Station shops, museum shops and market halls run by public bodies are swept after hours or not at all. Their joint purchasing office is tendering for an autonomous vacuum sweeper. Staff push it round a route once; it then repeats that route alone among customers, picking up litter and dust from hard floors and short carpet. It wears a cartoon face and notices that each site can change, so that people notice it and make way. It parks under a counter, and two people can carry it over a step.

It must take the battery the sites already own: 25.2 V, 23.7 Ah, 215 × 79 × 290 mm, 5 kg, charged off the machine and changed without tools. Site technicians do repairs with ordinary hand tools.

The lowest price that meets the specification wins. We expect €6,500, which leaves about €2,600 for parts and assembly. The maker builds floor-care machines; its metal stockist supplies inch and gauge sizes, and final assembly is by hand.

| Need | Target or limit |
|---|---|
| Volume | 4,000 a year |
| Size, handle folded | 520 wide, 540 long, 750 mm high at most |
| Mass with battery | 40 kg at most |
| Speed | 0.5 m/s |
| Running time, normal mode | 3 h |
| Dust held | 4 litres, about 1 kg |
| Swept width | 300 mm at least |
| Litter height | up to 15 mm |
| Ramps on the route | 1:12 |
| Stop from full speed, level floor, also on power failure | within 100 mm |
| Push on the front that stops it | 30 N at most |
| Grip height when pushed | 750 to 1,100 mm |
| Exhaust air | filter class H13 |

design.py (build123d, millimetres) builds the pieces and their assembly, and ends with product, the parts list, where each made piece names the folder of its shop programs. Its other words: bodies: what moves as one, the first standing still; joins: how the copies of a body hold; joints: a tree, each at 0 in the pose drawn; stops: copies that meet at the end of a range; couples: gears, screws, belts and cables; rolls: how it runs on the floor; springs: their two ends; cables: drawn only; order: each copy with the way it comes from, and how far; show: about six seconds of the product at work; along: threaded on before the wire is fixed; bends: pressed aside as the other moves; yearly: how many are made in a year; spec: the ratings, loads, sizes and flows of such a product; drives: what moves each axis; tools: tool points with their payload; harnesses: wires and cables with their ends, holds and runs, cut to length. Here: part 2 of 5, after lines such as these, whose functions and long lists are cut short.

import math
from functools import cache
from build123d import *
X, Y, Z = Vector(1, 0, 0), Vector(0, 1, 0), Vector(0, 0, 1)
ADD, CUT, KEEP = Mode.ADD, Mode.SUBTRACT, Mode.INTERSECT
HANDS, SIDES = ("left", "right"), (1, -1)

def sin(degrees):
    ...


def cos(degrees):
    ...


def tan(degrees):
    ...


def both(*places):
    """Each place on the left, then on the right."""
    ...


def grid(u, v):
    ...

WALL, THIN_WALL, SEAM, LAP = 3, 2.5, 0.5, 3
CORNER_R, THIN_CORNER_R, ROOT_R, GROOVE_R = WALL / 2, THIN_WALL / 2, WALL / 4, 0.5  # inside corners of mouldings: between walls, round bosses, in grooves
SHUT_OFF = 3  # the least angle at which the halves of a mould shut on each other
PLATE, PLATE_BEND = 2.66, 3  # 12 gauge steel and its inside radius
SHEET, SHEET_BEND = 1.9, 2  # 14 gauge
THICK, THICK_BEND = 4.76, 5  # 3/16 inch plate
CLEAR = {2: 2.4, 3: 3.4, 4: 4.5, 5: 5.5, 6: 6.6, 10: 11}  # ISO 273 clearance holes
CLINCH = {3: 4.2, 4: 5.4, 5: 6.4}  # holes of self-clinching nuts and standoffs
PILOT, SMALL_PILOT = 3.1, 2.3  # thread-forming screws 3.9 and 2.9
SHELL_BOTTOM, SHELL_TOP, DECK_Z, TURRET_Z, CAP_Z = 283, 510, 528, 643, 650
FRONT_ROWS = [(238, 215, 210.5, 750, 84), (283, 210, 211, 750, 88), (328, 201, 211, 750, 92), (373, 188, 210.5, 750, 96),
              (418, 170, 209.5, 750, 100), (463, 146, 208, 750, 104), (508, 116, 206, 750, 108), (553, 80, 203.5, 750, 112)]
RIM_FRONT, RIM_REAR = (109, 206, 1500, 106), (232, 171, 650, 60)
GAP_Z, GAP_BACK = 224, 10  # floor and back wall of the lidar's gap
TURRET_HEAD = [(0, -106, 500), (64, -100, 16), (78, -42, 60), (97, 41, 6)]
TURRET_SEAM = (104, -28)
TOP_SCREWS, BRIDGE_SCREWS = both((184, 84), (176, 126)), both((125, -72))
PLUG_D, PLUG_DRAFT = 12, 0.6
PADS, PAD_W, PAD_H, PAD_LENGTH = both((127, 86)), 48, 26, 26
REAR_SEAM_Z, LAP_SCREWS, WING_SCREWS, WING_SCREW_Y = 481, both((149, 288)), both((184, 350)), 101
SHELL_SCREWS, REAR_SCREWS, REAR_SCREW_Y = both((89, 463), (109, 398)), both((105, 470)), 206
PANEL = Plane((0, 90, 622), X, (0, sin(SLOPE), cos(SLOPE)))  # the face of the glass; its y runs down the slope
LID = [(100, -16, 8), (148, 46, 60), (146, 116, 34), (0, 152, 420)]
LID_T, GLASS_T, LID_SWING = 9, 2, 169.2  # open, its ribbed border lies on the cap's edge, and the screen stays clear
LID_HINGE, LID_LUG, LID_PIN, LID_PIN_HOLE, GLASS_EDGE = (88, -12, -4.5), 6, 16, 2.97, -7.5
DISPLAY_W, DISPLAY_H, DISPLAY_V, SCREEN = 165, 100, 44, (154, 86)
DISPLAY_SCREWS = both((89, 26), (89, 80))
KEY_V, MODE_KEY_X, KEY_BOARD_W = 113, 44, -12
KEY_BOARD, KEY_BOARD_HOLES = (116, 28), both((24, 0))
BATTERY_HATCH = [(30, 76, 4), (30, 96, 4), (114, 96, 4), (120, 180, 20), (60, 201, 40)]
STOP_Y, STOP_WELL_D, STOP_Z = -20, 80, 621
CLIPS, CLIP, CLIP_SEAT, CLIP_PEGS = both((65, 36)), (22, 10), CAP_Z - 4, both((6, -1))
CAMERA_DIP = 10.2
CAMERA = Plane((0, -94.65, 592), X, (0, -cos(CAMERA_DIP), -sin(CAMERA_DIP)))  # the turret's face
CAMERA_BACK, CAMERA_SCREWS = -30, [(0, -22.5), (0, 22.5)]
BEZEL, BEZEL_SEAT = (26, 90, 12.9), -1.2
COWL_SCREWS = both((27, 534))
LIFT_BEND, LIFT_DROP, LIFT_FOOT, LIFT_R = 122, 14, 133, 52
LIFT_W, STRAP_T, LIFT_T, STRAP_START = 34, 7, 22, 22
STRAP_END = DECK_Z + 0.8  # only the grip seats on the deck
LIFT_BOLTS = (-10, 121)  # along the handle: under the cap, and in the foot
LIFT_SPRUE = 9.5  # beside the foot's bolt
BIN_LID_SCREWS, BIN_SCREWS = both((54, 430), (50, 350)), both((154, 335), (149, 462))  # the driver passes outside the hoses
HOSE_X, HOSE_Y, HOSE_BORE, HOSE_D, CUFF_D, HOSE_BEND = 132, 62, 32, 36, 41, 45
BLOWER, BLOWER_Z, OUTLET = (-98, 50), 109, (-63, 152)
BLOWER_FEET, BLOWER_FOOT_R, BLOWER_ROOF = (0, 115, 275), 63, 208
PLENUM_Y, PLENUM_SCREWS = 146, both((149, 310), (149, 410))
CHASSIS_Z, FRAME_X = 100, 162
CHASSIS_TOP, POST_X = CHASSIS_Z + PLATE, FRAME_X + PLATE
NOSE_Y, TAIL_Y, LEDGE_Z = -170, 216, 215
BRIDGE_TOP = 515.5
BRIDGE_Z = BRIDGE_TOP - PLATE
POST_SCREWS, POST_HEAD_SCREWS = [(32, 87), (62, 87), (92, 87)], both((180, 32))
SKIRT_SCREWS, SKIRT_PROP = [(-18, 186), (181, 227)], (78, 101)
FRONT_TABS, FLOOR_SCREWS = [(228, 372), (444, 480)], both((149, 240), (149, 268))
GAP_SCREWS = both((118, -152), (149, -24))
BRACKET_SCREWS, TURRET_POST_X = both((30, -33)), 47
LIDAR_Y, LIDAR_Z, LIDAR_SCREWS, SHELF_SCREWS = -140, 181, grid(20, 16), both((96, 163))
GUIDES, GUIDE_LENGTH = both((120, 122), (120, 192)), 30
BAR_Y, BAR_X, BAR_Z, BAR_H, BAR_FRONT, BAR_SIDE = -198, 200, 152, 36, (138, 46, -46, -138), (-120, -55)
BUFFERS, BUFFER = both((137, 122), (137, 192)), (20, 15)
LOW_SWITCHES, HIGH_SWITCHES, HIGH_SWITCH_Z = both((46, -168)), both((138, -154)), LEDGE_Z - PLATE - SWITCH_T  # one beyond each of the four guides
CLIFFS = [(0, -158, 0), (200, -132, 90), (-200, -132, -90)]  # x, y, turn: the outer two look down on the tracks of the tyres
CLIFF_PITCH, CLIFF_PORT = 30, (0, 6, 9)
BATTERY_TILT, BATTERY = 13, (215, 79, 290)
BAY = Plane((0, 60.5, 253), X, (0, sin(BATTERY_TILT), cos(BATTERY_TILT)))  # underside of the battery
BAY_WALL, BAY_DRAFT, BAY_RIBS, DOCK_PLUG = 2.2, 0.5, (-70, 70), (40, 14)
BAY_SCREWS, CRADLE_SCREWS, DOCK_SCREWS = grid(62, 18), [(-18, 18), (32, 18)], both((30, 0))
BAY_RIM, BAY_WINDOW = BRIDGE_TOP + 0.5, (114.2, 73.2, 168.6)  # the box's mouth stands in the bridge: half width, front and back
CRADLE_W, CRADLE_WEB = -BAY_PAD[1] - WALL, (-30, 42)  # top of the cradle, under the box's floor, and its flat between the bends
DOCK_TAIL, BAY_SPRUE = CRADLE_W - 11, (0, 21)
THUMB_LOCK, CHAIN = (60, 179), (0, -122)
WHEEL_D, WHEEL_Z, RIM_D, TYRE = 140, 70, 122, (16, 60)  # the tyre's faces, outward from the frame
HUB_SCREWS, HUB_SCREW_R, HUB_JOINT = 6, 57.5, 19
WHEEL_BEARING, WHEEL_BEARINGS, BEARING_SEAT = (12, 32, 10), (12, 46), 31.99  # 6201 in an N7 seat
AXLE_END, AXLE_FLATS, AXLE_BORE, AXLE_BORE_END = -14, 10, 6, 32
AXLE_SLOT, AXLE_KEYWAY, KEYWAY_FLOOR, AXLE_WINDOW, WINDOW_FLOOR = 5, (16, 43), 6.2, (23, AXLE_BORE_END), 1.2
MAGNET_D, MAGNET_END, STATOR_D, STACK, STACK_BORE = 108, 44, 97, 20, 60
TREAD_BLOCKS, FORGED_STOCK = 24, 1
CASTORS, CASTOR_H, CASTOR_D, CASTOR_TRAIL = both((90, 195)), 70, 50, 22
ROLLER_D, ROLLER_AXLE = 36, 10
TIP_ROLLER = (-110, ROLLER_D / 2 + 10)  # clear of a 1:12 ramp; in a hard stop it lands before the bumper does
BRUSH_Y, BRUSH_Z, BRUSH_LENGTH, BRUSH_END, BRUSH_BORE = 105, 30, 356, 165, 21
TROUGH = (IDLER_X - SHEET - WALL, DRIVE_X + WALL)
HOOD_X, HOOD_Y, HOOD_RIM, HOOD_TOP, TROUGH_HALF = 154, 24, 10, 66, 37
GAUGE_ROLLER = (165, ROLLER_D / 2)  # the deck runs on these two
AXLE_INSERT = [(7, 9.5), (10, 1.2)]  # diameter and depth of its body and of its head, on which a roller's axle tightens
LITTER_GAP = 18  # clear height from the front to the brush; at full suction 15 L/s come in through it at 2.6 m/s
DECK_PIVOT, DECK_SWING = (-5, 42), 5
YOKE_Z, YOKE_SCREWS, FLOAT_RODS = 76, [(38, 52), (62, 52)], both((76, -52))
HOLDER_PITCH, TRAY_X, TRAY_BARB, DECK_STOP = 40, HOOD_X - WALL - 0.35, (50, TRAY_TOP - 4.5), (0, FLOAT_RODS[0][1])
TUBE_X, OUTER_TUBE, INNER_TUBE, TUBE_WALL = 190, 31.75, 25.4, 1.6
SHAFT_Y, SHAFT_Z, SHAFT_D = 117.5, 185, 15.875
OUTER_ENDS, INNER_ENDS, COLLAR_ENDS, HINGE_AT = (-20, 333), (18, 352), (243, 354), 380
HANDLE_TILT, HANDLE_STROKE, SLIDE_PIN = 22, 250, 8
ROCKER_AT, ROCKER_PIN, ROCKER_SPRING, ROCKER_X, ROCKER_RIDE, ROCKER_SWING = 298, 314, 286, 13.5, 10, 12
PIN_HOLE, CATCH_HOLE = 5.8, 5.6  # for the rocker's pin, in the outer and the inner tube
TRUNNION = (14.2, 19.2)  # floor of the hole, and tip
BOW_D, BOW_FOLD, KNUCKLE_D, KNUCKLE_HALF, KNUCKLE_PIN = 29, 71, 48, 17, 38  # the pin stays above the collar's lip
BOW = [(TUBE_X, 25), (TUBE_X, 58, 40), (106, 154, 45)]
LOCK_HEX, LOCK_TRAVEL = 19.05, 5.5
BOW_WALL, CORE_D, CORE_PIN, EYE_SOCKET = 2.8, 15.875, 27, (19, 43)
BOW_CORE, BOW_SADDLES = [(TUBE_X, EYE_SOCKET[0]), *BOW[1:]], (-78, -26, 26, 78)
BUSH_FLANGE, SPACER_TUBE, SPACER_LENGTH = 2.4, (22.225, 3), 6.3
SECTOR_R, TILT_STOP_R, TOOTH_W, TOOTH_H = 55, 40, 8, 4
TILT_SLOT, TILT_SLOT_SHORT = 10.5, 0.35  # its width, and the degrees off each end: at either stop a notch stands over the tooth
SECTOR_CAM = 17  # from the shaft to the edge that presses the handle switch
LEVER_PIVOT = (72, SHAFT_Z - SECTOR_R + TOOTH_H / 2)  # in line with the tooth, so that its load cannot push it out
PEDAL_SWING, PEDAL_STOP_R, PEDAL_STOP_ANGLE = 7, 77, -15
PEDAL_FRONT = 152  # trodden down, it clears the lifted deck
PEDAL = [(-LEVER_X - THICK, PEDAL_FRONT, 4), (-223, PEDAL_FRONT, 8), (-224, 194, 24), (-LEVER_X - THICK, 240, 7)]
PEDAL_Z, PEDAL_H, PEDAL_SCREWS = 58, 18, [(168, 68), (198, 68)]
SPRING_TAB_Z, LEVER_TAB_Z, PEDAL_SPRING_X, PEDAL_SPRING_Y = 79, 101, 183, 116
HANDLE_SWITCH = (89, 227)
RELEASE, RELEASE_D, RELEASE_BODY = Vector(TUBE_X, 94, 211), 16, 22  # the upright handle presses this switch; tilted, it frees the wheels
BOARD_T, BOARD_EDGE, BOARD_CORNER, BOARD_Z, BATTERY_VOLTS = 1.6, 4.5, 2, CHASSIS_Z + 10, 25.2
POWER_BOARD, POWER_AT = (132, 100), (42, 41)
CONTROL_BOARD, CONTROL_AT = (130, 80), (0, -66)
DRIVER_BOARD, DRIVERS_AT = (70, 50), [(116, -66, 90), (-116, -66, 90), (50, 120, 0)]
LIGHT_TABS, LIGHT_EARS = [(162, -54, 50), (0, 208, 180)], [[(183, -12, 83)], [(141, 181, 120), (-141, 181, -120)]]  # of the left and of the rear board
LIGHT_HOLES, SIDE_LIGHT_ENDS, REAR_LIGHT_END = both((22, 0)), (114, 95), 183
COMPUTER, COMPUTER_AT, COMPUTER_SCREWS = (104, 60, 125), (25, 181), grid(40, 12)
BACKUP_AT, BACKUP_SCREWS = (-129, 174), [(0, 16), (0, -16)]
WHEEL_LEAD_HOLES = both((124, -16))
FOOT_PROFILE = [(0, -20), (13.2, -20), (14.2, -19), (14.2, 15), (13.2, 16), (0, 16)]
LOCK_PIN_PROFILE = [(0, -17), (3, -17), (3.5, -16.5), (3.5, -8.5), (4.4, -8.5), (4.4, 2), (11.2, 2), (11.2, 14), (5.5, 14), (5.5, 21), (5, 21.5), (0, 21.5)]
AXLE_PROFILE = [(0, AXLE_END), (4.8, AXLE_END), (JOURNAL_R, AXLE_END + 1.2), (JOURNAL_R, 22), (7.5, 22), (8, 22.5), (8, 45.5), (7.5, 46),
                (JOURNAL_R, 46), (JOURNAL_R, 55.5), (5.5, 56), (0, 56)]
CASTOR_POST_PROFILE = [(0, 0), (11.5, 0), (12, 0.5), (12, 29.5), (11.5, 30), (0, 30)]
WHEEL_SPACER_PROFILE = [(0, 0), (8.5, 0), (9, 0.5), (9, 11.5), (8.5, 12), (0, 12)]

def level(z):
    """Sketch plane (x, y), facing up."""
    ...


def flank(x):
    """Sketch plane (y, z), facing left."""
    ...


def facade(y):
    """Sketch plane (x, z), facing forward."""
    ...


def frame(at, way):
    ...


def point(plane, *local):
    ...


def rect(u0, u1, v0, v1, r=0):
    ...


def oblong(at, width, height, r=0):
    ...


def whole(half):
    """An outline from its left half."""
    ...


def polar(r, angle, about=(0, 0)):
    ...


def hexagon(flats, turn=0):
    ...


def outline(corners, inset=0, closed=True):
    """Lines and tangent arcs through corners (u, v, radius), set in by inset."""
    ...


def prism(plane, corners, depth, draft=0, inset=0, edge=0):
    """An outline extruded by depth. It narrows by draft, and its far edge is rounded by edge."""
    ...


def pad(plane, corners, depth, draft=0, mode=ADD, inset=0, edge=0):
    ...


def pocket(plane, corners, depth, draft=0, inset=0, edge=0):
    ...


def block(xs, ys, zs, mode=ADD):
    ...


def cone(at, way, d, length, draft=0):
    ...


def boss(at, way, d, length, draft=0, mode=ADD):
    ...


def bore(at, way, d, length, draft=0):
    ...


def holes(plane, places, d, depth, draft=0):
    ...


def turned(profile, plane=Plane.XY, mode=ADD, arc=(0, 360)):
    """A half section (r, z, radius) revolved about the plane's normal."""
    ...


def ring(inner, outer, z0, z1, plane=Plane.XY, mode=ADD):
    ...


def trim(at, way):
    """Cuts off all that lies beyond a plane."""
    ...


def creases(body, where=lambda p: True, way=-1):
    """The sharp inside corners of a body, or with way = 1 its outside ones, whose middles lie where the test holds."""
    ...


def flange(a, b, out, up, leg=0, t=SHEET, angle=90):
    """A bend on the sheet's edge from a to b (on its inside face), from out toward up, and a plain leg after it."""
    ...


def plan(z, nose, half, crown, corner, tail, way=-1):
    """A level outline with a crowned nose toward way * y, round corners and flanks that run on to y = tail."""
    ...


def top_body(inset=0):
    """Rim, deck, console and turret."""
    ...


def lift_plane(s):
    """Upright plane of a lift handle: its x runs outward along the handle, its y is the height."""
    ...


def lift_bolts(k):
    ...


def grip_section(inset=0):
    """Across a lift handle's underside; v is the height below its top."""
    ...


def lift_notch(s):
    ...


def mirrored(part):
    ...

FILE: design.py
# ================================================================ Top

def turret_share(gap):
    """The part of the top that is the turret's front."""
    x, y = TURRET_SEAM
    return prism(level(450), rect(-x, x, -200, y), 250, inset=gap)


def top_skin():
    skin, room = top_body(), top_body(WALL)
    room = room.fillet(CORNER_R, creases(room, lambda p: DECK_Z < p.Z < TURRET_Z or DECK_Z - 5 < p.Z < DECK_Z - 4, 1))
    add(skin.fillet(CORNER_R, creases(skin, lambda p: p.Z > DECK_Z - 0.1)))
    add(room.fillet(CORNER_R + WALL, creases(room, lambda p: p.Z > DECK_Z - WALL - 0.1)), mode=CUT)
    add([lift_notch(s) for s in SIDES], mode=CUT)


def make_top_cover(drilled=True):
    with BuildPart() as top:
        top_skin()
        add(turret_share(-SEAM / 2), mode=CUT)
        pocket(level(535), whole(BATTERY_HATCH), 100)
        pad(level(SHELL_TOP), rect(-22, 22, RIM_REAR[0] - 2.5, RIM_REAR[0] + 4, 2), 4, 8, edge=1)  # finger tab
        for x, y in TOP_SCREWS + BRIDGE_SCREWS:
            boss((x, y, BRIDGE_TOP), Z, PLUG_D + 4.4, DECK_Z - BRIDGE_TOP - 1.5, -1)
        for x, y in lift_bolts(1):
            boss((x, y, BRIDGE_TOP), Z, 12, DECK_Z - BRIDGE_TOP - 1.5, -1)
        fillet(creases(top.part, lambda p: abs(p.Z - DECK_Z + WALL) < 0.01), ROOT_R)
        holes(level(BRIDGE_TOP + THIN_WALL), TOP_SCREWS + BRIDGE_SCREWS, PLUG_D - 20 * tan(PLUG_DRAFT), 12, -PLUG_DRAFT)
        holes(level(BRIDGE_TOP), TOP_SCREWS + BRIDGE_SCREWS, CLEAR[4], 3)
        holes(level(BRIDGE_TOP), lift_bolts(1), 7, 14, 0.5)
        for s in SIDES:  # room for the stub of a grip's sprue, under its foot
            bore(point(lift_plane(s), LIFT_BOLTS[1], DECK_Z, -LIFT_SPRUE), -Z, 7, 1, 30)
        _, y, z = point(PANEL, *LID_HINGE)
        for s in SIDES:  # lugs of the lid
            pad(flank(s * LID_HINGE[0] - LID_LUG / 2), [(y - 4.3, z - 4.5), (y + 4.4, z - 9), (y + 3.8, z + 3.8, 3.7), (y - 3.8, z + 3.8, 3.7)], LID_LUG)
        if drilled:
            bore((-100, y, z), X, 3.2, 200)
    return top.part


def make_turret_front():
    with BuildPart() as cowl:
        top_skin()
        add(turret_share(SEAM / 2), mode=KEEP)
        pocket(facade(-70), oblong((0, CAMERA.origin.Z), 16, 80, 7.9), 50)
        pocket(CAMERA.offset(BEZEL_SEAT), oblong((0, 0), *BEZEL), WALL, -15, -2)  # the bezel stands in a recess
        for x, z in COWL_SCREWS:
            add(cone((x, camera_knee().Y, z), -Y, 7, 40, -1.6) & top_body(WALL / 2))
            bore((x, camera_knee().Y, z), -Y, PILOT + 0.2, 22, 1.2)
    return cowl.part


def camera_knee():
    """Where the camera's bracket begins to lean forward."""
    return point(CAMERA, 0, -48, CAMERA_BACK)


def cap_outline():
    lift = lift_plane(1)
    ear = [tuple(point(lift, along, 0, across))[:2] for along, across in ((1, LIFT_W / 2), (STRAP_START, LIFT_W / 2), (STRAP_START, -LIFT_W / 2))]
    return whole([*TURRET_HEAD[:2], *ear, TURRET_HEAD[3]])


def make_turret_cap():
    well, r = level(STOP_Z).shift_origin((0, STOP_Y, STOP_Z)), STOP_WELL_D / 2
    depth = CAP_Z - STOP_Z
    with BuildPart() as cap:
        pad(level(TURRET_Z), cap_outline(), STRAP_T, 6, edge=2.5)
        pocket(level(TURRET_Z), cap_outline(), STRAP_T - WALL, 6, WALL)
        turned([(0, -WALL), (r - 1, -WALL, 5), (r + WALL, depth - 1), (0, depth - 1)], well)
        fillet(creases(cap.part, lambda p: p.Z > CAP_Z - WALL - 0.1), CORNER_R)
        turned([(0, -4), (11.15, -4), (11.15, 0), (r - 3.6, 0, 2), (r, depth), (0, depth)], well, CUT)  # 22.3 hole, IEC 60947-5-1
        for x, y in lift_bolts(0):  # M5 inserts
            boss((x, y, CAP_Z - LIFT_T + WALL), Z, 11, LIFT_T - WALL - 2, -1)
        holes(level(CAP_Z - LIFT_T + WALL), lift_bolts(0), 6, LIFT_T - 2 * WALL)
        for x, y in CLIPS:
            pad(level(TURRET_Z), oblong((x, y - 2), CLIP[0] + 5, CLIP[1] + 2, 1), STRAP_T - 2, -3)
            pocket(level(CLIP_SEAT), oblong((x, y + 2), CLIP[0], CLIP[1] + 4, 1), STRAP_T, -3, -0.2)
            holes(level(CLIP_SEAT), spread(CLIP_PEGS, (x, y)), 3, -WALL)
    return cap.part


def lift_line(start, over):
    """The back of a lift handle, on past its foot by over."""
    lean = (LIFT_FOOT - LIFT_BEND) / (CAP_Z - LIFT_DROP - DECK_Z)
    return [(start, CAP_Z), (STRAP_START + 12, CAP_Z, 100), (LIFT_BEND, CAP_Z - LIFT_DROP, LIFT_R), (LIFT_FOOT + over * lean, DECK_Z - over)]


def lift_body(section, start, over=10):
    """A section swept along a lift handle, which stands in the XZ plane."""
    path = Plane.XZ * outline(lift_line(start, over), closed=False)
    return Solid.sweep(Plane((start, 0, CAP_Z), Y, X) * Face(outline(section)), path)


def strap_section(inset=0):
    return whole([(LIFT_W / 2 - inset, -STRAP_T), (LIFT_W / 2 - 1.2 - 0.8 * inset, -inset, 4 - inset)])


def make_lift_strap():
    with BuildPart() as strap:
        add(lift_body(strap_section(), STRAP_START + 0.2))
        add(lift_body(strap_section(WALL), STRAP_START - 1, 12), mode=CUT)
        trim((0, 0, STRAP_END), -Z)
    return strap.part


def make_lift_grip():
    with BuildPart() as grip:
        add(lift_body(grip_section(), LIFT_BOLTS[0] - 11))
        add(lift_body(grip_section(WALL), LIFT_BOLTS[0] - 12, 12).split(level(DECK_Z + WALL)), mode=CUT)
        trim((LIFT_BOLTS[0] - 10, 0, CAP_Z - STRAP_T), (-cos(2), 0, -sin(2)))
        boss((LIFT_BOLTS[1], 0, DECK_Z), Z, 12.4, 10, 1)  # M6 insert
        trim((0, 0, DECK_Z), -Z)
        bore((LIFT_BOLTS[1], 0, DECK_Z), Z, 7, 10)
        bore((LIFT_BOLTS[0], 0, CAP_Z - LIFT_T), Z, CLEAR[5], WALL)
    return grip.part


def make_display_lid(drilled=True):
    x, v, w = LID_HINGE
    with BuildPart() as lid:
        pad(level(-LID_T), whole(LID), LID_T, 3, edge=1)
        add(prism(Plane.XY, whole(LID), -GLASS_T, inset=2.6).split(facade(GLASS_EDGE - 0.4), Keep.BOTTOM), mode=CUT)
        pocket(level(-LID_T), whole([(x + 15.5, -7), (145, 47, 57), (143, 113.5, 31), (0, 149, 417)]), LID_T - GLASS_T - THIN_WALL, 2)
        for xs in ((-x - 12, -x - 7.4), (7.4 - x, x - 7.4), (x + 7.4, x + 12)):  # they leave the cheeks of the hinges
            pocket(level(-LID_T), rect(*xs, -12.5, -5), LID_T - GLASS_T - 2, 2)
        pocket(Plane.XY, oblong((0, DISPLAY_V), DISPLAY_W + 1, DISPLAY_H + 1, 1), -5)
        pad(flank(-160), [(v - 3.5, -LID_T, 4.3), (200, -LID_T), (200, 0), (v - 3.5, 0, 4.3)], 320, mode=KEEP)  # it turns over this edge
        for s in SIDES:
            pocket(Plane.XY, oblong((s * x, v), LID_LUG + 0.6, 15), -LID_T)
            if drilled:
                bore((s * (x - 10), v, w), X * s, LID_PIN_HOLE, 30)
        holes(Plane.XY, [(0, KEY_V)], 22.6, -5)
        for at in both((MODE_KEY_X, KEY_V)):
            pocket(Plane.XY, oblong(at, 20.6, 10.6, 5.2), -5)
        for u, end in DISPLAY_SCREWS[2:]:  # ribs under the border that lands on the cap
            pad(level(0.5 - LID_T), rect(u - 1, u + 1, 0, end), 5, -1)
        for at in [*spread(KEY_BOARD_HOLES, (0, KEY_V)), *DISPLAY_SCREWS]:
            boss((*at, KEY_BOARD_W), Z, 6.4, 8, -1)
            bore((*at, KEY_BOARD_W), Z, SMALL_PILOT, 8.6)
    return lid.part


# ================================================================ Steering handle

def make_outer_tube():
    with BuildPart() as tube:
        ring(OUTER_TUBE - 2 * TUBE_WALL, OUTER_TUBE, *OUTER_ENDS)
        bore((-20, 0, 0), X, 16, 40)
        bore((0, -20, 0), Y, 5, 40)
        bore((0, 0, ROCKER_PIN), X, PIN_HOLE, 20)  # the loaded pin bears here
    return tube.part


def make_inner_tube():
    with BuildPart() as tube:
        ring(INNER_TUBE - 2 * TUBE_WALL, INNER_TUBE, *INNER_ENDS)
        holes(flank(0), [(0, ROCKER_PIN), (0, ROCKER_PIN - HANDLE_STROKE)], CATCH_HOLE, 20)
        holes(flank(-20), [(0, HINGE_AT - KNUCKLE_PIN), (0, INNER_ENDS[0] + SLIDE_PIN)], 4, 40)
    return tube.part


def make_tube_foot():
    with BuildPart() as foot:
        turned(FOOT_PROFILE)
        bore((-20, 0, 0), X, 16, 40)
        bore((0, -20, 0), Y, 5, 40)
    return foot.part


def make_handle_shaft():
    with BuildPart() as shaft:
        boss((-TUBE_X - 16, 0, 0), X, SHAFT_D, 2 * TUBE_X + 32)
        holes(facade(10), both((TUBE_X, 0)), 5, 20)
    return shaft.part


def make_shaft_bush():
    with BuildPart() as bush:
        turned([(8.07, -6), (9.5, -6), (10.03, -3), (10.03, 0), (13, 0), (13, BUSH_FLANGE), (8.07, BUSH_FLANGE)])
    return bush.part


def make_pivot_bush():
    with BuildPart() as bush:
        turned([(3.1, -6.6), (4.2, -6.6), (4.53, -2.7), (4.53, 0), (7, 0), (7, 2), (3.1, 2)])
    return bush.part


def make_pedal_bush():
    with BuildPart() as bush:
        turned([(5.1, -2.3), (6.7, -2.3), (7.03, -1.9), (7.03, 0), (10, 0), (10, BUSH_FLANGE), (5.1, BUSH_FLANGE)])
    return bush.part


def make_shaft_spacer():
    with BuildPart() as spacer:
        ring(SPACER_TUBE[0] - 2 * SPACER_TUBE[1], SPACER_TUBE[0], 0, SPACER_LENGTH)
    return spacer.part


def make_guide_bush():
    top, stop = OUTER_ENDS[1], INNER_ENDS[0] + 16 + HANDLE_STROKE
    with BuildPart() as bush:
        turned([(12.85, stop), (13.66, stop), (14.14, top), (15.8, top), (15.8, top + 2), (13.35, top + 2)])
        block((-16, -15.2), (-6, 6), (top, top + 2), CUT)  # a flat keeps the gate's vestige off the collar
        bore((0, 0, ROCKER_PIN), X, 7, 20)
    return bush.part


def make_slide_bush():
    r = INNER_TUBE / 2
    with BuildPart() as bush:
        turned([(9, -2), (13.9, -2), (14.1, 16), (r + 0.12, 16), (r - 0.05, -0.6, 0.6), (r - 0.95, -0.6, 0.3), (r - 1.05, 0), (9, 0)])  # a round relief takes the tube's edge
        trim((0, 13.65, 16), Y - Z * tan(0.6))  # a flat keeps the gate's vestige off the outer tube
        bore((-20, 0, SLIDE_PIN), X, 4, 40)
    return bush.part


def make_collar():
    (low, high), seat = COLLAR_ENDS, OUTER_ENDS[1] + 2
    with BuildPart() as collar:
        turned([(0, low), (18.8, low, 1), (18.8, high - 14), (20, high - 8), (20, high, 1), (0, high)])
        for s in SIDES:  # bosses of the rocker's pivots
            boss((ROCKER_X, s * 5, ROCKER_AT), Y * s, 7, TRUNNION[1] - 5, 1)
            bore((ROCKER_X, s * TRUNNION[0], ROCKER_AT), Y * s, 3, 8)
        turned([(0, low), (16.7, low), (15.92, seat), (13.2, seat), (13.2, seat + 2.5), (17, seat + 2.5), (17.4, high), (0, high)], mode=CUT)
        bore((0, 0, ROCKER_PIN), X, 8, 25)
        bore((18, 0, ROCKER_SPRING), X, 8, 5)
    return collar.part


def rocker_body(inset=0, over=0):
    def saddle(z, reach):
        return level(z) * outline([(6 - inset, -22.4 + inset), (reach - inset, -21.6 + inset, 12 - inset), (reach - inset, 21.6 - inset, 12 - inset), (6 - inset, 22.4 - inset)])

    return Solid.make_loft([saddle(ROCKER_AT - 19 - over, 31 + over / 5), saddle(ROCKER_AT + 22 + over, 22.5 - over / 5)], True)


def make_rocker():
    with BuildPart() as rocker:
        add(rocker_body())
        add(rocker_body(2.4).split(frame((6, 0, ROCKER_AT + 20), (sin(2), 0, cos(2))), Keep.BOTTOM), mode=CUT)
        bore((0, 0, ROCKER_AT + 18), Z, 38.6, 5)  # its top closes round the collar
        trim((6, 0, ROCKER_AT + 22), (sin(2), 0, cos(2)))
        trim((6, 0, ROCKER_AT - 19), (sin(2), 0, -cos(2)))
        boss((18.8, 0, ROCKER_PIN), X, 9.4, 3.6, -2)
        bore((0, 0, ROCKER_PIN), X, 4.92, 22.4)
        bore((ROCKER_X, -25, ROCKER_AT), Y, 3.2, 50)
        boss((26, 0, ROCKER_SPRING), X, 8, 2.4, -3)
    return rocker.part


def knuckle_gap():
    """The bow's stem swings in it."""
    heel = polar(11.65, -BOW_FOLD)
    return prism(Plane.XY, whole([heel, polar(60, 90 - BOW_FOLD, heel), (60, 60)]), KNUCKLE_HALF - WALL, SHUT_OFF)


def knuckle_half():
    r, stem = KNUCKLE_D / 2, INNER_TUBE / 2 - TUBE_WALL - 0.12
    tube_end = HINGE_AT - INNER_ENDS[1]
    turned([(0, 20), (12.7, 20), (12.7, tube_end), (stem, tube_end), (stem, 59), (stem - 1, 60), (0, 60)], Plane.XZ, arc=(0, 180))
    turned([(0, 0), (r, 0), (r - 0.5, KNUCKLE_HALF, 4), (0, KNUCKLE_HALF)])
    turned([(0, 0), (r - 3.2, 0), (r - 3.6, KNUCKLE_HALF - WALL), (0, KNUCKLE_HALF - WALL)], mode=CUT)
    add(knuckle_gap(), mode=CUT)
    for v0, v1 in ((-57, -KNUCKLE_PIN - 4.4), (-KNUCKLE_PIN + 4.4, -25)):
        turned(rect(0, 8, -v1, -v0), Plane.XZ, CUT, (0, 180))
    holes(Plane.XY, both((6, -KNUCKLE_PIN)), 4, 5, 1)
    bore((0, -KNUCKLE_PIN, 0), Z, 4.24, 12, 0.6)
    trim((0, -60, 0), (0, -cos(1), sin(1)))


def make_knuckle_outer():
    with BuildPart() as knuckle:
        knuckle_half()
        pad(level(KNUCKLE_HALF - WALL), hexagon(26, 30), -5, 1)
        pocket(level(KNUCKLE_HALF - WALL), hexagon(LOCK_HEX + 0.2, 30), -5, -0.5)
        bore((0, 0, 10), Z, 16.4, 10)
    return knuckle.part


def make_knuckle_inner():
    with BuildPart() as knuckle:
        knuckle_half()
        bore((0, 0, 10), Z, 7.2, 10)
    return knuckle.part


def make_bow_eye():
    half, (floor, mouth) = KNUCKLE_HALF - WALL - 0.2, EYE_SOCKET
    with BuildPart() as eye:
        boss((0, 10, 0), Y, BOW_D - 2 * BOW_WALL - 0.2, mouth - 10)
        turned([(0, -half), (19.7, -half), (20.2, 0), (19.7, half), (0, half)])
        for s in SIDES:
            turned([(0, s * 8.7), (13.2, s * 8.7), (13.6, s * 2, 1), (16.6, s * 2, 1), (17.2, s * half), (0, s * half)], mode=CUT)
            for turn in (55, 125):  # spokes under the socket's walls
                pad(Plane.XY.rotated((0, 0, turn)), rect(12, 18, -1.4, 1.4), s * 8, 1)
            pocket(Plane.XY, hexagon(LOCK_HEX + 0.1, 30 - BOW_FOLD), s * 9, -1)
        bore((0, floor, 0), Y, CORE_D + 0.1, mouth - floor)
        bore((0, CORE_PIN, -half), Z, 4, 2 * half)
    return eye.part


def make_bow_core():
    """With the robot lifted by its bow, 20 N m at each end stress it to 85 MPa, and the eye's socket to 30."""
    with BuildPart() as core:
        with BuildSketch(Plane((*BOW_CORE[0], 0), X, -Y)):
            Circle(CORE_D / 2)
            Circle(CORE_D / 2 - TUBE_WALL, mode=CUT)
        sweep(path=outline(whole(BOW_CORE), closed=False))
        bore((-TUBE_X - CORE_D, CORE_PIN, 0), X, 4, 2 * (TUBE_X + CORE_D))
    return core.part


def make_lock_pin():
    with BuildPart() as pin:
        turned(LOCK_PIN_PROFILE)
        pad(level(-20), hexagon(LOCK_HEX), 50, mode=KEEP)
    return pin.part


def make_lock_button():
    """It seats on the pin's tip; its rim, which has the gate, stays clear of the pin's shoulder."""
    with BuildPart() as button:
        turned([(5.53, 14.7), (8, 14.7), (7.85, 24, 2), (0, 24), (0, 21.5), (5.46, 21.5)])
    return button.part


def make_bow_half():
    path = outline(whole(BOW), closed=False)
    with BuildPart() as half:
        with BuildSketch(Plane((*BOW[0], 0), X, -Y)):
            Circle(BOW_D / 2)
            Circle(BOW_D / 2 - BOW_WALL, mode=CUT)
            Rectangle(BOW_D, BOW_D, align=(Align.CENTER, Align.MIN), mode=KEEP)
        sweep(path=path)
        for x in BOW_SADDLES:  # they bear on the core
            at = (x - 2, BOW[-1][1], 0)
            add(prism(Plane.XY, oblong((x, at[1]), 1.5, BOW_D), BOW_D, -0.7) & cone(at, X, BOW_D - BOW_WALL, 4) - cone(at, X, CORE_D + 0.1, 4))
    return half.part


def make_bow_clip():
    """A soft buffer ahead of the folded bow, which its own lock holds. It lies sunk in the cap's edge."""
    with BuildPart() as clip:
        pad(Plane.XY, oblong((0, 0), *CLIP, 1), 2.2, 3, edge=0.8)
        for at in CLIP_PEGS:
            boss((*at, 0), -Z, 3.4, WALL)
    return clip.part


def make_lock_sector():
    """About the handle shaft; u runs to the rear, v up."""
    half, floor = TOOTH_W / 2 + 0.3, SECTOR_R - TOOTH_H

    def notch(turn):
        return [polar(r, turn - 90, polar(side, turn)) for r, side in ((SECTOR_R, -half), (floor, -half), (floor, half), (SECTOR_R, half))]

    with BuildPart() as sector:
        pad(Plane.XY, [(-SECTOR_CAM, 32, 3), (-SECTOR_CAM, -20), (-23, -32, 4), (*polar(SECTOR_R, -106), 2), *notch(0), *notch(HANDLE_TILT),
                       (*polar(SECTOR_R, HANDLE_TILT - 76), 2), (18, 4, 20), (-2, 32, 3)], THICK)
        bore((0, 0, 0), Z, 16.1, THICK)
        with BuildSketch():
            SlotArc(Edge.make_circle(TILT_STOP_R, start_angle=TILT_SLOT_SHORT - 90, end_angle=HANDLE_TILT - TILT_SLOT_SHORT - 90), TILT_SLOT)
        extrude(amount=THICK, mode=CUT)
    return sector.part


def make_pedal_lever():
    (y, z), seat, tab = LEVER_PIVOT, (PEDAL_SPRING_Y - 8, PEDAL_SPRING_Y + 8), LEVER_TAB_Z + THICK + THICK_BEND
    belly, back, tip = z - 20, z - 4, z + TOOTH_H / 2
    tooth = [(SHAFT_Y + s * TOOTH_W / 2, v) for s in SIDES for v in (back, tip)[::s]]
    with BuildPart() as lever:
        pad(Plane.XY, [(y - 12, belly, 12), (seat[0], belly), (seat[0], tab), (seat[1], tab), (seat[1], belly), (131, belly, 4), (138, 102, 4), (150, 100, 4),
                       (158, PEDAL_Z, 4), (206, PEDAL_Z, 4), (206, PEDAL_Z + PEDAL_H, 4), (176, PEDAL_Z + PEDAL_H, 6), (162, back, 10),
                       *tooth, (y + 13, back, 3), (y + 11, z + 12, 11), (y - 12, z + 12, 12)], THICK)
        flange((seat[0], tab, 0), (seat[1], tab, 0), -Y, -Z, 16, THICK)
        holes(Plane.XY, [LEVER_PIVOT], 14, THICK)
        holes(Plane.XY, PEDAL_SCREWS, CLEAR[4], THICK)
        with BuildSketch(Plane.XY.shift_origin((y, z, 0))):  # slot of the stop pin
            SlotArc(Edge.make_circle(PEDAL_STOP_R, start_angle=PEDAL_STOP_ANGLE - 0.5, end_angle=PEDAL_STOP_ANGLE + PEDAL_SWING), 6.5)
        extrude(amount=THICK, mode=CUT)
    return lever.part


def make_pedal():
    with BuildPart() as pedal:
        pad(level(PEDAL_Z), [(x + 2 * (x > -200), y, r) for x, y, r in PEDAL], PEDAL_H, 3, edge=3)
        trim((PEDAL[0][0], 0, 0), X)
        pocket(level(PEDAL_Z), [(x, y, max(r, 6)) for x, y, r in PEDAL], PEDAL_H - 3.6, 2, 3.4, CORNER_R)
        for k in range(5):  # tread
            x = PEDAL[0][0] - 8.5 * (k + 1)
            pocket(level(PEDAL_Z + PEDAL_H), rect(x - 2.5, x + 2.5, PEDAL_FRONT + 3, 222 - 7.5 * k, 2.4), -1.2, 10)
        for y, z in PEDAL_SCREWS:
            pad(level(PEDAL_Z + PEDAL_H - 3), rect(PEDAL[0][0] - 11.2, PEDAL[0][0] - 6.6, y - 6, y + 6), -PEDAL_H + 4, 1)
        holes(flank(PEDAL[0][0]), PEDAL_SCREWS, PILOT, -16)
    return pedal.part


# ================================================================ Frame

def board_holes(size):
    return grid(size[0] / 2 - BOARD_EDGE, size[1] / 2 - BOARD_EDGE)


def spread(places, at):
    """Places of a pattern that stands at (x, y) or (x, y, turn)."""
    turn = at[2] if len(at) > 2 else 0
    return [(at[0] + u * cos(turn) - v * sin(turn), at[1] + u * sin(turn) + v * cos(turn)) for u, v in places]


MIDDLE_POSTS = [p for size, at in ((POWER_BOARD, POWER_AT), (CONTROL_BOARD, CONTROL_AT), (DRIVER_BOARD, DRIVERS_AT[2])) for p in spread(board_holes(size), at)]
SIDE_POSTS = [p for at in DRIVERS_AT[:2] for p in spread(board_holes(DRIVER_BOARD), at)]
BOARD_POSTS = MIDDLE_POSTS + SIDE_POSTS
SIDE_LIGHT_POSTS, REAR_LIGHT_POSTS = (spread(LIGHT_HOLES, tab) + [at[:2] for at in ears] for tab, ears in zip(LIGHT_TABS, LIGHT_EARS))
LIGHT_POSTS = both(*SIDE_LIGHT_POSTS) + REAR_LIGHT_POSTS
CLIFF_SCREWS = [p for at in CLIFFS for p in spread(both((CLIFF_PITCH / 2, 0)), at)]
SWITCH_HOLES = both((4.75, 0))  # subminiature microswitch, DIN 41635 form B
LOW_SWITCH_SCREWS, HIGH_SWITCH_SCREWS = ([p for at in places for p in spread(SWITCH_HOLES, at)] for places in (LOW_SWITCHES, HIGH_SWITCHES))
BLOWER_SCREWS = [polar(BLOWER_FOOT_R, a, BLOWER) for a in BLOWER_FEET]
UNIT_SCREWS = spread(COMPUTER_SCREWS, COMPUTER_AT) + spread(BACKUP_SCREWS, BACKUP_AT)

CRADLE_BOLTS = [tuple(point(BAY, 0, v, CRADLE_W + w))[1:] for v, w in CRADLE_SCREWS]
HOLDER_SCREWS = spread(both((HOLDER_PITCH / 2, 0)), (BRUSH_Y, BRUSH_Z))
TILT_STOP, PEDAL_STOP = (SHAFT_Y, SHAFT_Z - TILT_STOP_R), polar(PEDAL_STOP_R, PEDAL_STOP_ANGLE, LEVER_PIVOT)


def make_chassis():
    half, lap = FRAME_X - PLATE - PLATE_BEND, CHASSIS_Z - PLATE_BEND
    nose, tail, lip = NOSE_Y + PLATE_BEND, TAIL_Y - PLATE_BEND, LEDGE_Z - PLATE - PLATE_BEND
    (x, y, _), (toe, axle) = CLIFFS[1], TIP_ROLLER
    start = toe + 6
    front = [(78, -178, 4), (78, nose + 4, 3), (86, nose + 4, 3), (86, nose), (150, nose), (150, y - 22, 4), (x + 10, y - 22, 6), (x + 10, y + 22, 6),
             (half - 4, y + 22, 2), (half - 4, start, 2), (half, start)]  # with the ear of a cliff sensor
    leg = [(start, lap), (start, axle + 20, 6), (toe - 10, axle + 8, 6), (toe - 10, axle - 9, 8), (toe + 12, axle - 9, 8), (-64, 62, 16)]
    with BuildPart() as chassis:
        pad(level(CHASSIS_Z), [*front, (half, 134), (106, 134, 12), (106, 198, 6), (150, 198, 3), (150, tail), (-150, tail), (-150, 198, 3), (-half, 198),
                               *whole(front)[len(front):]], PLATE)
        flange((-150, tail, CHASSIS_Z), (150, tail, CHASSIS_Z), Y, -Z, 22, PLATE)  # beam behind the castors
        for s, end in zip(SIDES, (134, 198)):
            flange((s * half, start, CHASSIS_Z), (s * half, end, CHASSIS_Z), X * s, -Z, t=PLATE)
            pad(flank(s * FRAME_X), [*leg, (-32, 62, 10), (-17, 30, 8), (8, 30, 8), (20, 58, 10), (20, 79, 4), (end, 79, 4), (end, lap)], -s * PLATE)
            flange((s * 86, nose, CHASSIS_TOP), (s * 150, nose, CHASSIS_TOP), -Y, Z, lip - CHASSIS_TOP - PLATE_BEND, PLATE)
            flange((s * 86, NOSE_Y, lip), (s * 150, NOSE_Y, lip), Z, Y, 24, PLATE)
            with BuildSketch(flank(s * FRAME_X)):  # the wheels are unsprung, and the cliff sensors stand in for wheel-drop switches
                with Locations((0, WHEEL_Z)):
                    Circle(6.15)
                    Rectangle(AXLE_FLATS + 0.3, 14, mode=KEEP)
            extrude(amount=-s * PLATE, mode=CUT)
            slit = [(-2.8, 0), (2.8, 0), (2.8, -11, 2), (24, -20), (24, -26), (-2.8, -14.7, 7)]  # a wheel comes off with its lead and plugs
            pocket(flank(s * FRAME_X).shift_origin((s * FRAME_X, 0, WHEEL_Z)), slit, -s * PLATE)
            holes(flank(s * FRAME_X), POST_SCREWS, CLINCH[5], -s * PLATE)
            holes(flank(s * FRAME_X), [DECK_PIVOT, TIP_ROLLER], 5.1, -s * PLATE)
        holes(facade(NOSE_Y), GUIDES, 6.6, PLATE)
        holes(facade(NOSE_Y), SHELF_SCREWS + BUFFERS, CLINCH[4], PLATE)
        holes(level(LEDGE_Z), HIGH_SWITCH_SCREWS, 2, -PLATE)
        holes(facade(TAIL_Y), PADS, CLINCH[5], -PLATE)
        holes(level(LEDGE_Z), GAP_SCREWS[:2], CLINCH[4], -PLATE)
        for places, d in ((BOARD_POSTS + CLIFF_SCREWS, CLINCH[3]), (CASTORS, CLEAR[10]), (FLOAT_RODS, 5.1), (UNIT_SCREWS, CLEAR[4]), (WHEEL_LEAD_HOLES, 20),
                          ([BLOWER], 48), (BLOWER_SCREWS + [CHAIN, DECK_STOP], CLINCH[4]), (LOW_SWITCH_SCREWS, 2), (HIGH_SWITCH_SCREWS, 6.5)):  # the last let the driver through
            holes(level(CHASSIS_Z), places, d, PLATE)
        for at in CLIFFS:
            pocket(Plane(standing(at, CHASSIS_Z)), oblong((0, 0), 18, 9, 2), PLATE)
        pocket(level(CHASSIS_Z), oblong((HOSE_X, HOSE_Y), HOSE_D + 2, HOSE_D + 14, 18), PLATE)
    return chassis.part


def side_post(lock):
    """With lock: the post that carries the handle's lock. The other carries the switch that frees the brakes."""
    turn, bend = FRAME_X - PLATE_BEND, PLATE + PLATE_BEND
    front, back, head, ledge, tab = GAP_BACK + bend, PLENUM_Y - bend, BRIDGE_Z - bend, LEDGE_Z - bend, SPRING_TAB_Z + bend
    heel = [(104, 79, 4), (128, 100, 10), (128, 140, 10)]
    if lock:
        heel = [(100, 79, 2), (100, tab + 3, 1.9), (104, tab + 3, 1.9), (104, tab), (128, tab), (128, 96, 4), (157, 104, 6), (157, 124, 10)]
    guard = [(back, 218, 4), (192, 218, 6), (192, 260, 6), (170, 277, 6), (back, 277)]  # it closes the skirt's slot
    back_tabs, window = [(LAP_SCREWS[0][1] - 8, PLENUM_SCREWS[0][1] + 12), (PLENUM_SCREWS[2][1] - 12, PLENUM_SCREWS[2][1] + 12)], WING_SCREW_Y + PLATE_BEND
    wing_tab = (WING_SCREWS[0][1] - 10, WING_SCREWS[0][1] + 10)
    with BuildPart() as post:
        pad(flank(FRAME_X), [(22, 79, 4), *heel, (back, 165, 10), *guard, (back, 440, 4),
                             (138, 450, 4), (138, head), (24, head), (24, 502, 3), (front, 494, 3), (front, 216, 3), (-4, 204, 2), (-12, 204, 2), (-12, ledge),
                             (-36, ledge), (-36, 186, 10), (22, 110, 10)], PLATE)
        pocket(flank(FRAME_X), rect(44, window, 312, 480, 16), PLATE)
        for z0, z1 in FRONT_TABS:
            flange((FRAME_X, front, z0), (FRAME_X, front, z1), -Y, -X, turn - 140, PLATE)
        for z0, z1 in back_tabs:
            flange((FRAME_X, back, z0), (FRAME_X, back, z1), Y, -X, turn - 140, PLATE)
        flange((POST_X, window, wing_tab[0]), (POST_X, window, wing_tab[1]), -Y, X, 24, PLATE)
        for y, tabs in ((front, FRONT_TABS), (back, back_tabs), (window, [wing_tab])):
            for z in [z for z0, z1 in tabs for z in (z0 - 1.5, z1 + 1.5)]:
                pocket(flank(FRAME_X), oblong((y, z), 6, 3, 1), PLATE)  # bend reliefs
        flange((POST_X, 24, head), (POST_X, 138, head), Z, X, 23.5, PLATE)
        flange((FRAME_X, -36, ledge), (FRAME_X, -12, ledge), Z, -X, turn - 140, PLATE)
        for places, d in ((POST_SCREWS + SKIRT_SCREWS, CLEAR[5]), (CRADLE_BOLTS, CLINCH[4]), ([(SHAFT_Y, SHAFT_Z)], 20)):
            holes(flank(FRAME_X), places, d, PLATE)
        if lock:
            pocket(flank(FRAME_X), rect(44, 74, 186, 214, 10), PLATE)
            flange((POST_X, 104, tab), (POST_X, 128, tab), -Z, X, 23, PLATE)
            holes(level(SPRING_TAB_Z), [(PEDAL_SPRING_X, PEDAL_SPRING_Y)], CLEAR[4], PLATE)
            for places, d in (([LEVER_PIVOT, TILT_STOP], 8.1), ([PEDAL_STOP], 5.1), (spread(SWITCH_HOLES, (*HANDLE_SWITCH, 90)), 2)):
                holes(flank(FRAME_X), places, d, PLATE)
        else:
            root, z = RELEASE.Y + PLATE_BEND, RELEASE.Z
            pocket(flank(FRAME_X), [(36, z - 17, 8), (root + 3, z - 17, 1.9), (root + 3, z - 13, 1.9), (root, z - 13),
                                    (root, z + 13), (root + 3, z + 13, 1.9), (root + 3, z + 17, 1.9), (36, z + 17, 8)], PLATE)
            flange((POST_X, root, z - 13), (POST_X, root, z + 13), -Y, X, 36, PLATE)
            bore(RELEASE, -Y, RELEASE_D, PLATE)
        holes(facade(GAP_BACK), FLOOR_SCREWS[::2], CLINCH[4], -PLATE)
        holes(facade(GAP_BACK), BIN_SCREWS[::2], CLEAR[4], -PLATE)
        holes(facade(PLENUM_Y), (PLENUM_SCREWS + LAP_SCREWS)[::2], CLINCH[4], PLATE)
        holes(facade(WING_SCREW_Y), WING_SCREWS[:1], CLEAR[4], PLATE)
        holes(level(BRIDGE_Z), TOP_SCREWS[::2], CLINCH[4], -PLATE)
        holes(level(BRIDGE_Z), POST_HEAD_SCREWS[:1], CLEAR[4], -PLATE)
        holes(level(LEDGE_Z), GAP_SCREWS[2:3], CLINCH[4], -PLATE)
    return post.part


def make_post_left():
    return side_post(False)


def make_post_right():
    return mirrored(side_post(True))


def make_bridge():
    tail, (half, front, back) = REAR_SCREW_Y - PLATE - PLATE_BEND, BAY_WINDOW
    with BuildPart() as bridge:
        pad(level(BRIDGE_Z), whole([(18, -58, 4), (18, -88, 4), (147, -88, 40), (197, -33, 50), (197, 139, 4), (160, 139, 3), (160, 180, 20), (126, tail - 5, 3), (116, tail - 5, 2), (116, tail),
                                    (94, tail), (94, tail - 4, 2), (85, tail - 4, 2), (85, 218, 8)]), PLATE)
        for s in SIDES:
            flange((s * 94, tail, BRIDGE_Z), (s * 116, tail, BRIDGE_Z), Y, -Z, 50, PLATE)
        pocket(level(BRIDGE_Z), whole([(44, 6, 8), (44, front, 6), (152, front, 10), (152, 140, 8), (half, 140, 6), (half, back, 6)]), PLATE)
        for places, d in ((TOP_SCREWS + BRACKET_SCREWS, CLEAR[4]), (BRIDGE_SCREWS + POST_HEAD_SCREWS, CLINCH[4]), (lift_bolts(1), CLEAR[6]), (LIGHT_POSTS, CLINCH[3]), ([THUMB_LOCK], 5.1)):
            holes(level(BRIDGE_Z), places, d, PLATE)
        holes(facade(REAR_SCREW_Y), REAR_SCREWS, CLINCH[4], PLATE)
    return bridge.part


def make_turret_bracket():
    floor, knee = BRIDGE_TOP + SHEET, camera_knee()
    toe, shin = knee.Y + SHEET + SHEET_BEND, knee.Z - SHEET_BEND * tan(CAMERA_DIP / 2)
    with BuildPart() as bracket:
        pad(level(BRIDGE_TOP), whole([(34, toe), (34, -46, 3), (45, -46, 3), (45, -20, 3)]), SHEET)
        flange((-34, toe, floor), (34, toe, floor), -Y, Z, shin - floor - SHEET_BEND)
        flange((-34, knee.Y, shin), (34, knee.Y, shin), Z, -Y, 80, angle=CAMERA_DIP)
        holes(level(BRIDGE_TOP), BRACKET_SCREWS, CLEAR[4], SHEET)
        holes(facade(knee.Y), COWL_SCREWS, CLEAR[4], -SHEET)
        holes(CAMERA.offset(CAMERA_BACK), CAMERA_SCREWS, CLEAR[3], -SHEET)
    return bracket.part


def make_turret_post():
    """It carries the inner end of a lift handle."""
    floor, head, half = BRIDGE_TOP + 2 * SHEET, CAP_Z - LIFT_T - SHEET - SHEET_BEND, 13
    heel, back = TURRET_POST_X - SHEET_BEND, TURRET_POST_X + SHEET
    with BuildPart() as post:
        pad(level(floor), [(20, -half, 3), (heel, -half), (heel, half), (20, half, 3)], -SHEET)
        flange((heel, -half, floor), (heel, half, floor), X, Z, head - floor - SHEET_BEND)
        flange((back, -half, head), (back, half, head), Z, X, 17)
        holes(level(floor), [(BRACKET_SCREWS[0][0], 0)], CLINCH[4], -SHEET)
        holes(level(CAP_Z - LIFT_T), [(lift_bolts(0)[0][0], 0)], CLEAR[5], -SHEET)
    return post.part


def make_cradle():
    """In the battery bay's frame. A Z-section, which bears 8 kN on the box's pads."""
    half, (front, back), under = FRAME_X - PLATE - PLATE_BEND, CRADLE_WEB, CRADLE_W - PLATE
    with BuildPart() as cradle:
        pad(level(CRADLE_W), rect(-half, half, front, back), -PLATE)
        flange((4 - half, front, under), (half - 4, front, under), -Y, -Z, 19, PLATE)
        flange((4 - half, back, CRADLE_W), (half - 4, back, CRADLE_W), Y, Z, 19, PLATE)
        for s in SIDES:
            flange((s * half, front + 3, CRADLE_W), (s * half, back - 3, CRADLE_W), X * s, Z, 24, PLATE)
            holes(flank(s * FRAME_X), [(v, CRADLE_W + w) for v, w in CRADLE_SCREWS], CLEAR[4], -s * PLATE)
        holes(level(CRADLE_W), both((HOSE_X, 4.5)), HOSE_D + 6, -PLATE)
        holes(level(CRADLE_W), BAY_SCREWS, CLINCH[4], -PLATE)
        holes(level(CRADLE_W), [BAY_SPRUE], 9, -PLATE)  # room for the stub of the box's sprue
        pocket(level(CRADLE_W), oblong((0, 0), 78, 24, 4), -PLATE)
    return cradle.part


def make_shell_floor():
    """Roof and back wall of the lidar's gap."""
    floor, edge = SHELL_BOTTOM + 1, GAP_BACK - SHEET - SHEET_BEND
    _, nose, half, crown, corner = FRONT_ROWS[1]
    rim = plan(floor, nose - 4.5, half - 4, crown - 4, corner - 4, edge)
    half = rim.bounding_box().max.X
    with BuildPart() as sheet:
        extrude(Face(rim), SHEET, Z)
        flange((-half, edge, floor), (half, edge, floor), Y, -Z, floor - SHEET_BEND - GAP_Z + 1)
        holes(facade(GAP_BACK), FLOOR_SCREWS, CLEAR[4], SHEET)
    return sheet.part


def make_lidar_shelf():
    edge, under = NOSE_Y + SHEET + SHEET_BEND, LIDAR_Z - SHEET
    with BuildPart() as shelf:
        pad(level(under), whole([(106, edge), (106, edge + 16, 4), (36, LIDAR_Y + 30, 8)]), SHEET)
        flange((-106, edge, under), (106, edge, under), -Y, -Z, 24)
        holes(level(under), spread(LIDAR_SCREWS, (0, LIDAR_Y)), CLEAR[3], SHEET)
        holes(facade(NOSE_Y), SHELF_SCREWS, CLEAR[4], -SHEET)
    return shelf.part


def make_bumper_bar():
    r = THICK + THICK_BEND
    bar = whole([(160, BAR_Y, r), (BAR_X, BAR_Y + BAR_X - 160, r), (BAR_X, 0)])
    with BuildPart() as strip:
        pad(level(BAR_Z - BAR_H / 2), bar, BAR_H)
        pocket(level(BAR_Z - BAR_H / 2), bar, BAR_H, inset=THICK)
        trim((0, BAR_SIDE[1] + 10, 0), Y)
        holes(facade(BAR_Y), [(x, BAR_Z) for x in BAR_FRONT], CLEAR[4], -THICK)
        holes(flank(-BAR_X), [(y, BAR_Z) for y in BAR_SIDE], CLEAR[4], 2 * BAR_X)
    return strip.part


def bay_rim():
    """The level plane of the box's mouth, in the bay's frame."""
    return Plane(BAY.to_local_coords(Z * BAY_RIM), X, (0, -sin(BATTERY_TILT), cos(BATTERY_TILT)))


def make_battery_box():
    """The bay clears the battery by 1.5 a side; tapered ribs bring its foot to within 0.3 of the plug's middle."""
    bay, floor = oblong((0, 0), BATTERY[0] + 3, BATTERY[1] + 3, 7), CRADLE_W + WALL
    with BuildPart() as box:
        pad(level(CRADLE_W), bay, BATTERY[2] + 10, -BAY_DRAFT, inset=-BAY_WALL)
        fillet(box.faces().sort_by(Axis.Z)[0].edges(), 8)
        pocket(level(floor), bay, BATTERY[2] + 10, -BAY_DRAFT)
        fillet(box.faces().filter_by(Plane.XY).sort_by(Axis.Z)[1].edges(), 8 - WALL)
        trim(bay_rim().origin, bay_rim().z_dir)
        for s in SIDES:
            for at, out in [(X * s * BATTERY[0] / 2, X * s), *[(Vector(u, s * BATTERY[1] / 2), Y * s) for u in BAY_RIBS]]:
                boss(at + out * 1.7 + Z * (floor - 0.5), Z + out * tan(0.7), 3, 96, 0.6)
        holes(level(CRADLE_W), BAY_SCREWS, CLEAR[4], WALL)
        pocket(level(CRADLE_W), oblong((0, 0), *DOCK_PLUG, 0.7), WALL, inset=-0.3)
        holes(level(CRADLE_W), DOCK_SCREWS, CLEAR[3], WALL)
    return box.part


def make_thumb_lock():
    with BuildPart() as lock:
        boss((0, 0, 0), Z, 11, 15, -1)
        pad(level(13.6), whole([(8, -25, 5), (9, 9, 8)]), 1.8, -2)
        for s in SIDES:
            pad(level(15.4), rect(s * 5.6, s * 7.9, -19, 2), 8, 2)
        bore((0, 0, 0), Z, 6.45, 16, 0.6)
    return lock.part


def make_castor_post():
    with BuildPart() as post:
        turned(CASTOR_POST_PROFILE)
        bore((0, 0, 0), Z, 10, CHASSIS_Z - CASTOR_H)
    return post.part


# ================================================================ Drive wheel: z runs outward from the chassis

HUB_BOLTS = [polar(HUB_SCREW_R, 360 * k / HUB_SCREWS + 30) for k in range(HUB_SCREWS)]


def make_wheel_axle():
    r, half = AXLE_BORE / 2, AXLE_SLOT / 2
    with BuildPart() as axle:
        turned(AXLE_PROFILE)
        turned([(0, AXLE_END), (r, AXLE_END), (r, AXLE_BORE_END), (0, AXLE_BORE_END + r / tan(70))], mode=CUT)
        for s in SIDES:
            block((s * AXLE_FLATS / 2, s * 8), (-8, 8), (AXLE_END, 2), CUT)
        pocket(facade(KEYWAY_FLOOR), rect(-half, half, *AXLE_KEYWAY, 2.45), -10)
        pocket(facade(WINDOW_FLOOR), rect(-half, half, *AXLE_WINDOW, 2.45), -10)  # the leads are threaded in here once the stator is on
    return axle.part


def make_wheel_spacer():
    with BuildPart() as spacer:
        turned(WHEEL_SPACER_PROFILE)
        bore((0, 0, 0), Z, 12.1, WHEEL_BEARINGS[0])
    return spacer.part


def make_wheel_hub(stock=0):
    """With stock: as forged."""
    r, seat, (low, high) = RIM_D / 2, BEARING_SEAT / 2 - stock, (WHEEL_BEARINGS[1], WHEEL_BEARINGS[1] + WHEEL_BEARING[2])
    magnet, joint, lean = MAGNET_D / 2 - stock, HUB_JOINT - stock, stock * 0.8
    with BuildPart() as hub:
        turned([(0, 59.6), (13, 59.6), (14, 60.4), (22, 60.4), (23, 59.4), (43, 59.4), (45, 61), (r - 0.9, 61, 2), (r, joint), (magnet, joint),
                (magnet - lean, MAGNET_END - stock), (51.8, MAGNET_END - stock), (51.2, 56.4, 2), (20.6, 56.4, 2), (20, low), (seat, low), (seat - lean, high - stock),
                (13.5, high - stock), (13.2, high + 1), (0, high + 1)])
        if not stock:
            holes(level(HUB_JOINT), HUB_BOLTS, 3, 7)
            holes(level(HUB_JOINT), HUB_BOLTS, 2.5, 9)
    return hub.part


def make_hub_cover(stock=0):
    r, seat, (low, high) = RIM_D / 2, BEARING_SEAT / 2 - stock, (WHEEL_BEARINGS[0], WHEEL_BEARINGS[0] + WHEEL_BEARING[2])
    spigot, joint, lean = MAGNET_D / 2 - 0.03 + stock, HUB_JOINT + stock, stock * 0.8
    with BuildPart() as cover:
        turned([(9.6, 9), (19.6, 9, 1.5), (20, 16, 2), (r - 0.2, 16), (r, joint), (spigot + lean / 3, joint), (spigot, high), (51, high), (50.6, 19, 1), (20.2, 19, 1),
                (20, high), (seat, high), (seat - lean, low + stock), (13.5, low + stock), (13.2, low - 0.8), (9.4, low - 0.8)])
        if not stock:
            holes(level(15), HUB_BOLTS, CLEAR[3], 6)
    return cover.part


def make_tyre():
    r, rim, (low, high) = WHEEL_D / 2, RIM_D / 2, TYRE
    with BuildPart() as tyre:
        turned([(rim + 0.1, low), (r, low, 5), (r, high, 5), (rim - 0.83, high)])
        for k, (z, way) in enumerate(((low, 1), (high, -1))):
            with BuildSketch(level(z)):
                with PolarLocations(r, TREAD_BLOCKS, k * 180 / TREAD_BLOCKS):
                    Rectangle(5, 4)
            extrude(amount=way * 18, mode=CUT)
    return tyre.part


def make_roller():
    """Two carry the brush deck, and two keep the nose from the floor."""
    r, half = ROLLER_D / 2, ROLLER_AXLE / 2 - 0.25
    side = [(3.15, half), (5.4, half), (5.6, 1.5, 1), (r - 3, 1.5, 1), (r - 2.8, half - 0.5), (r - 0.1, half - 0.5, 1.5)]
    with BuildPart() as roller:
        turned([(3.1, 0), *side, (r, 0), *[(c[0], -c[1], *c[2:]) for c in side[::-1]]])
    return roller.part


# ================================================================ Brush deck

def trough_section(inset=0):
    rim, roof = TROUGH_HALF - inset, TROUGH_HALF - 2 - inset
    return [(BRUSH_Y - rim, HOOD_RIM), (BRUSH_Y + rim, HOOD_RIM), (BRUSH_Y + roof, HOOD_TOP - inset, 32 - inset), (BRUSH_Y - roof, HOOD_TOP - inset, 32 - inset)]


def hood_section(inset=0):
    return [(HOOD_Y + inset, HOOD_RIM), (BRUSH_Y, HOOD_RIM), (BRUSH_Y, HOOD_TOP - inset), (HOOD_Y + 2 + inset, HOOD_TOP - inset, 6 - inset)]


def hood_plan(step=0, corner=0):
    """The outside of the brush housing's rim, with these radii between hood and trough, and on the trough's corners."""
    (right, left), front, back = TROUGH, BRUSH_Y - TROUGH_HALF, BRUSH_Y + TROUGH_HALF
    return [(HOOD_X, HOOD_Y), (HOOD_X, front, step), (left, front, corner), (left, back, corner), (right, back, corner), (right, front, corner),
            (-HOOD_X, front, step), (-HOOD_X, HOOD_Y)]


def hood_mouth():
    """Litter comes in under the front wall and the tray."""
    return prism(level(HOOD_RIM), oblong((0, HOOD_Y + 1), 2 * (HOOD_X - WALL) - 1, 8), LITTER_GAP - HOOD_RIM, SHUT_OFF)


def hose_stub(at, way, length, wall):
    """Spigot for a hose of 32 bore, on a wall of that thickness."""
    r = HOSE_BORE / 2
    turned([(0, 0), (r + 0.6, 0), (r + 0.4, length - 2), (r - 0.6, length), (0, length)], frame(at, way))
    bore(Vector(at) - way * wall, way, HOSE_BORE - 4.4, length + wall, -0.6)


def axle_seat(s):
    """The stepped hole of an axle's insert."""
    (body, length), (head, thick) = AXLE_INSERT
    at = (s * HOOD_X, *GAUGE_ROLLER)
    return cone(at, X * -s, body, length + 3) + cone(at, X * -s, head, thick)
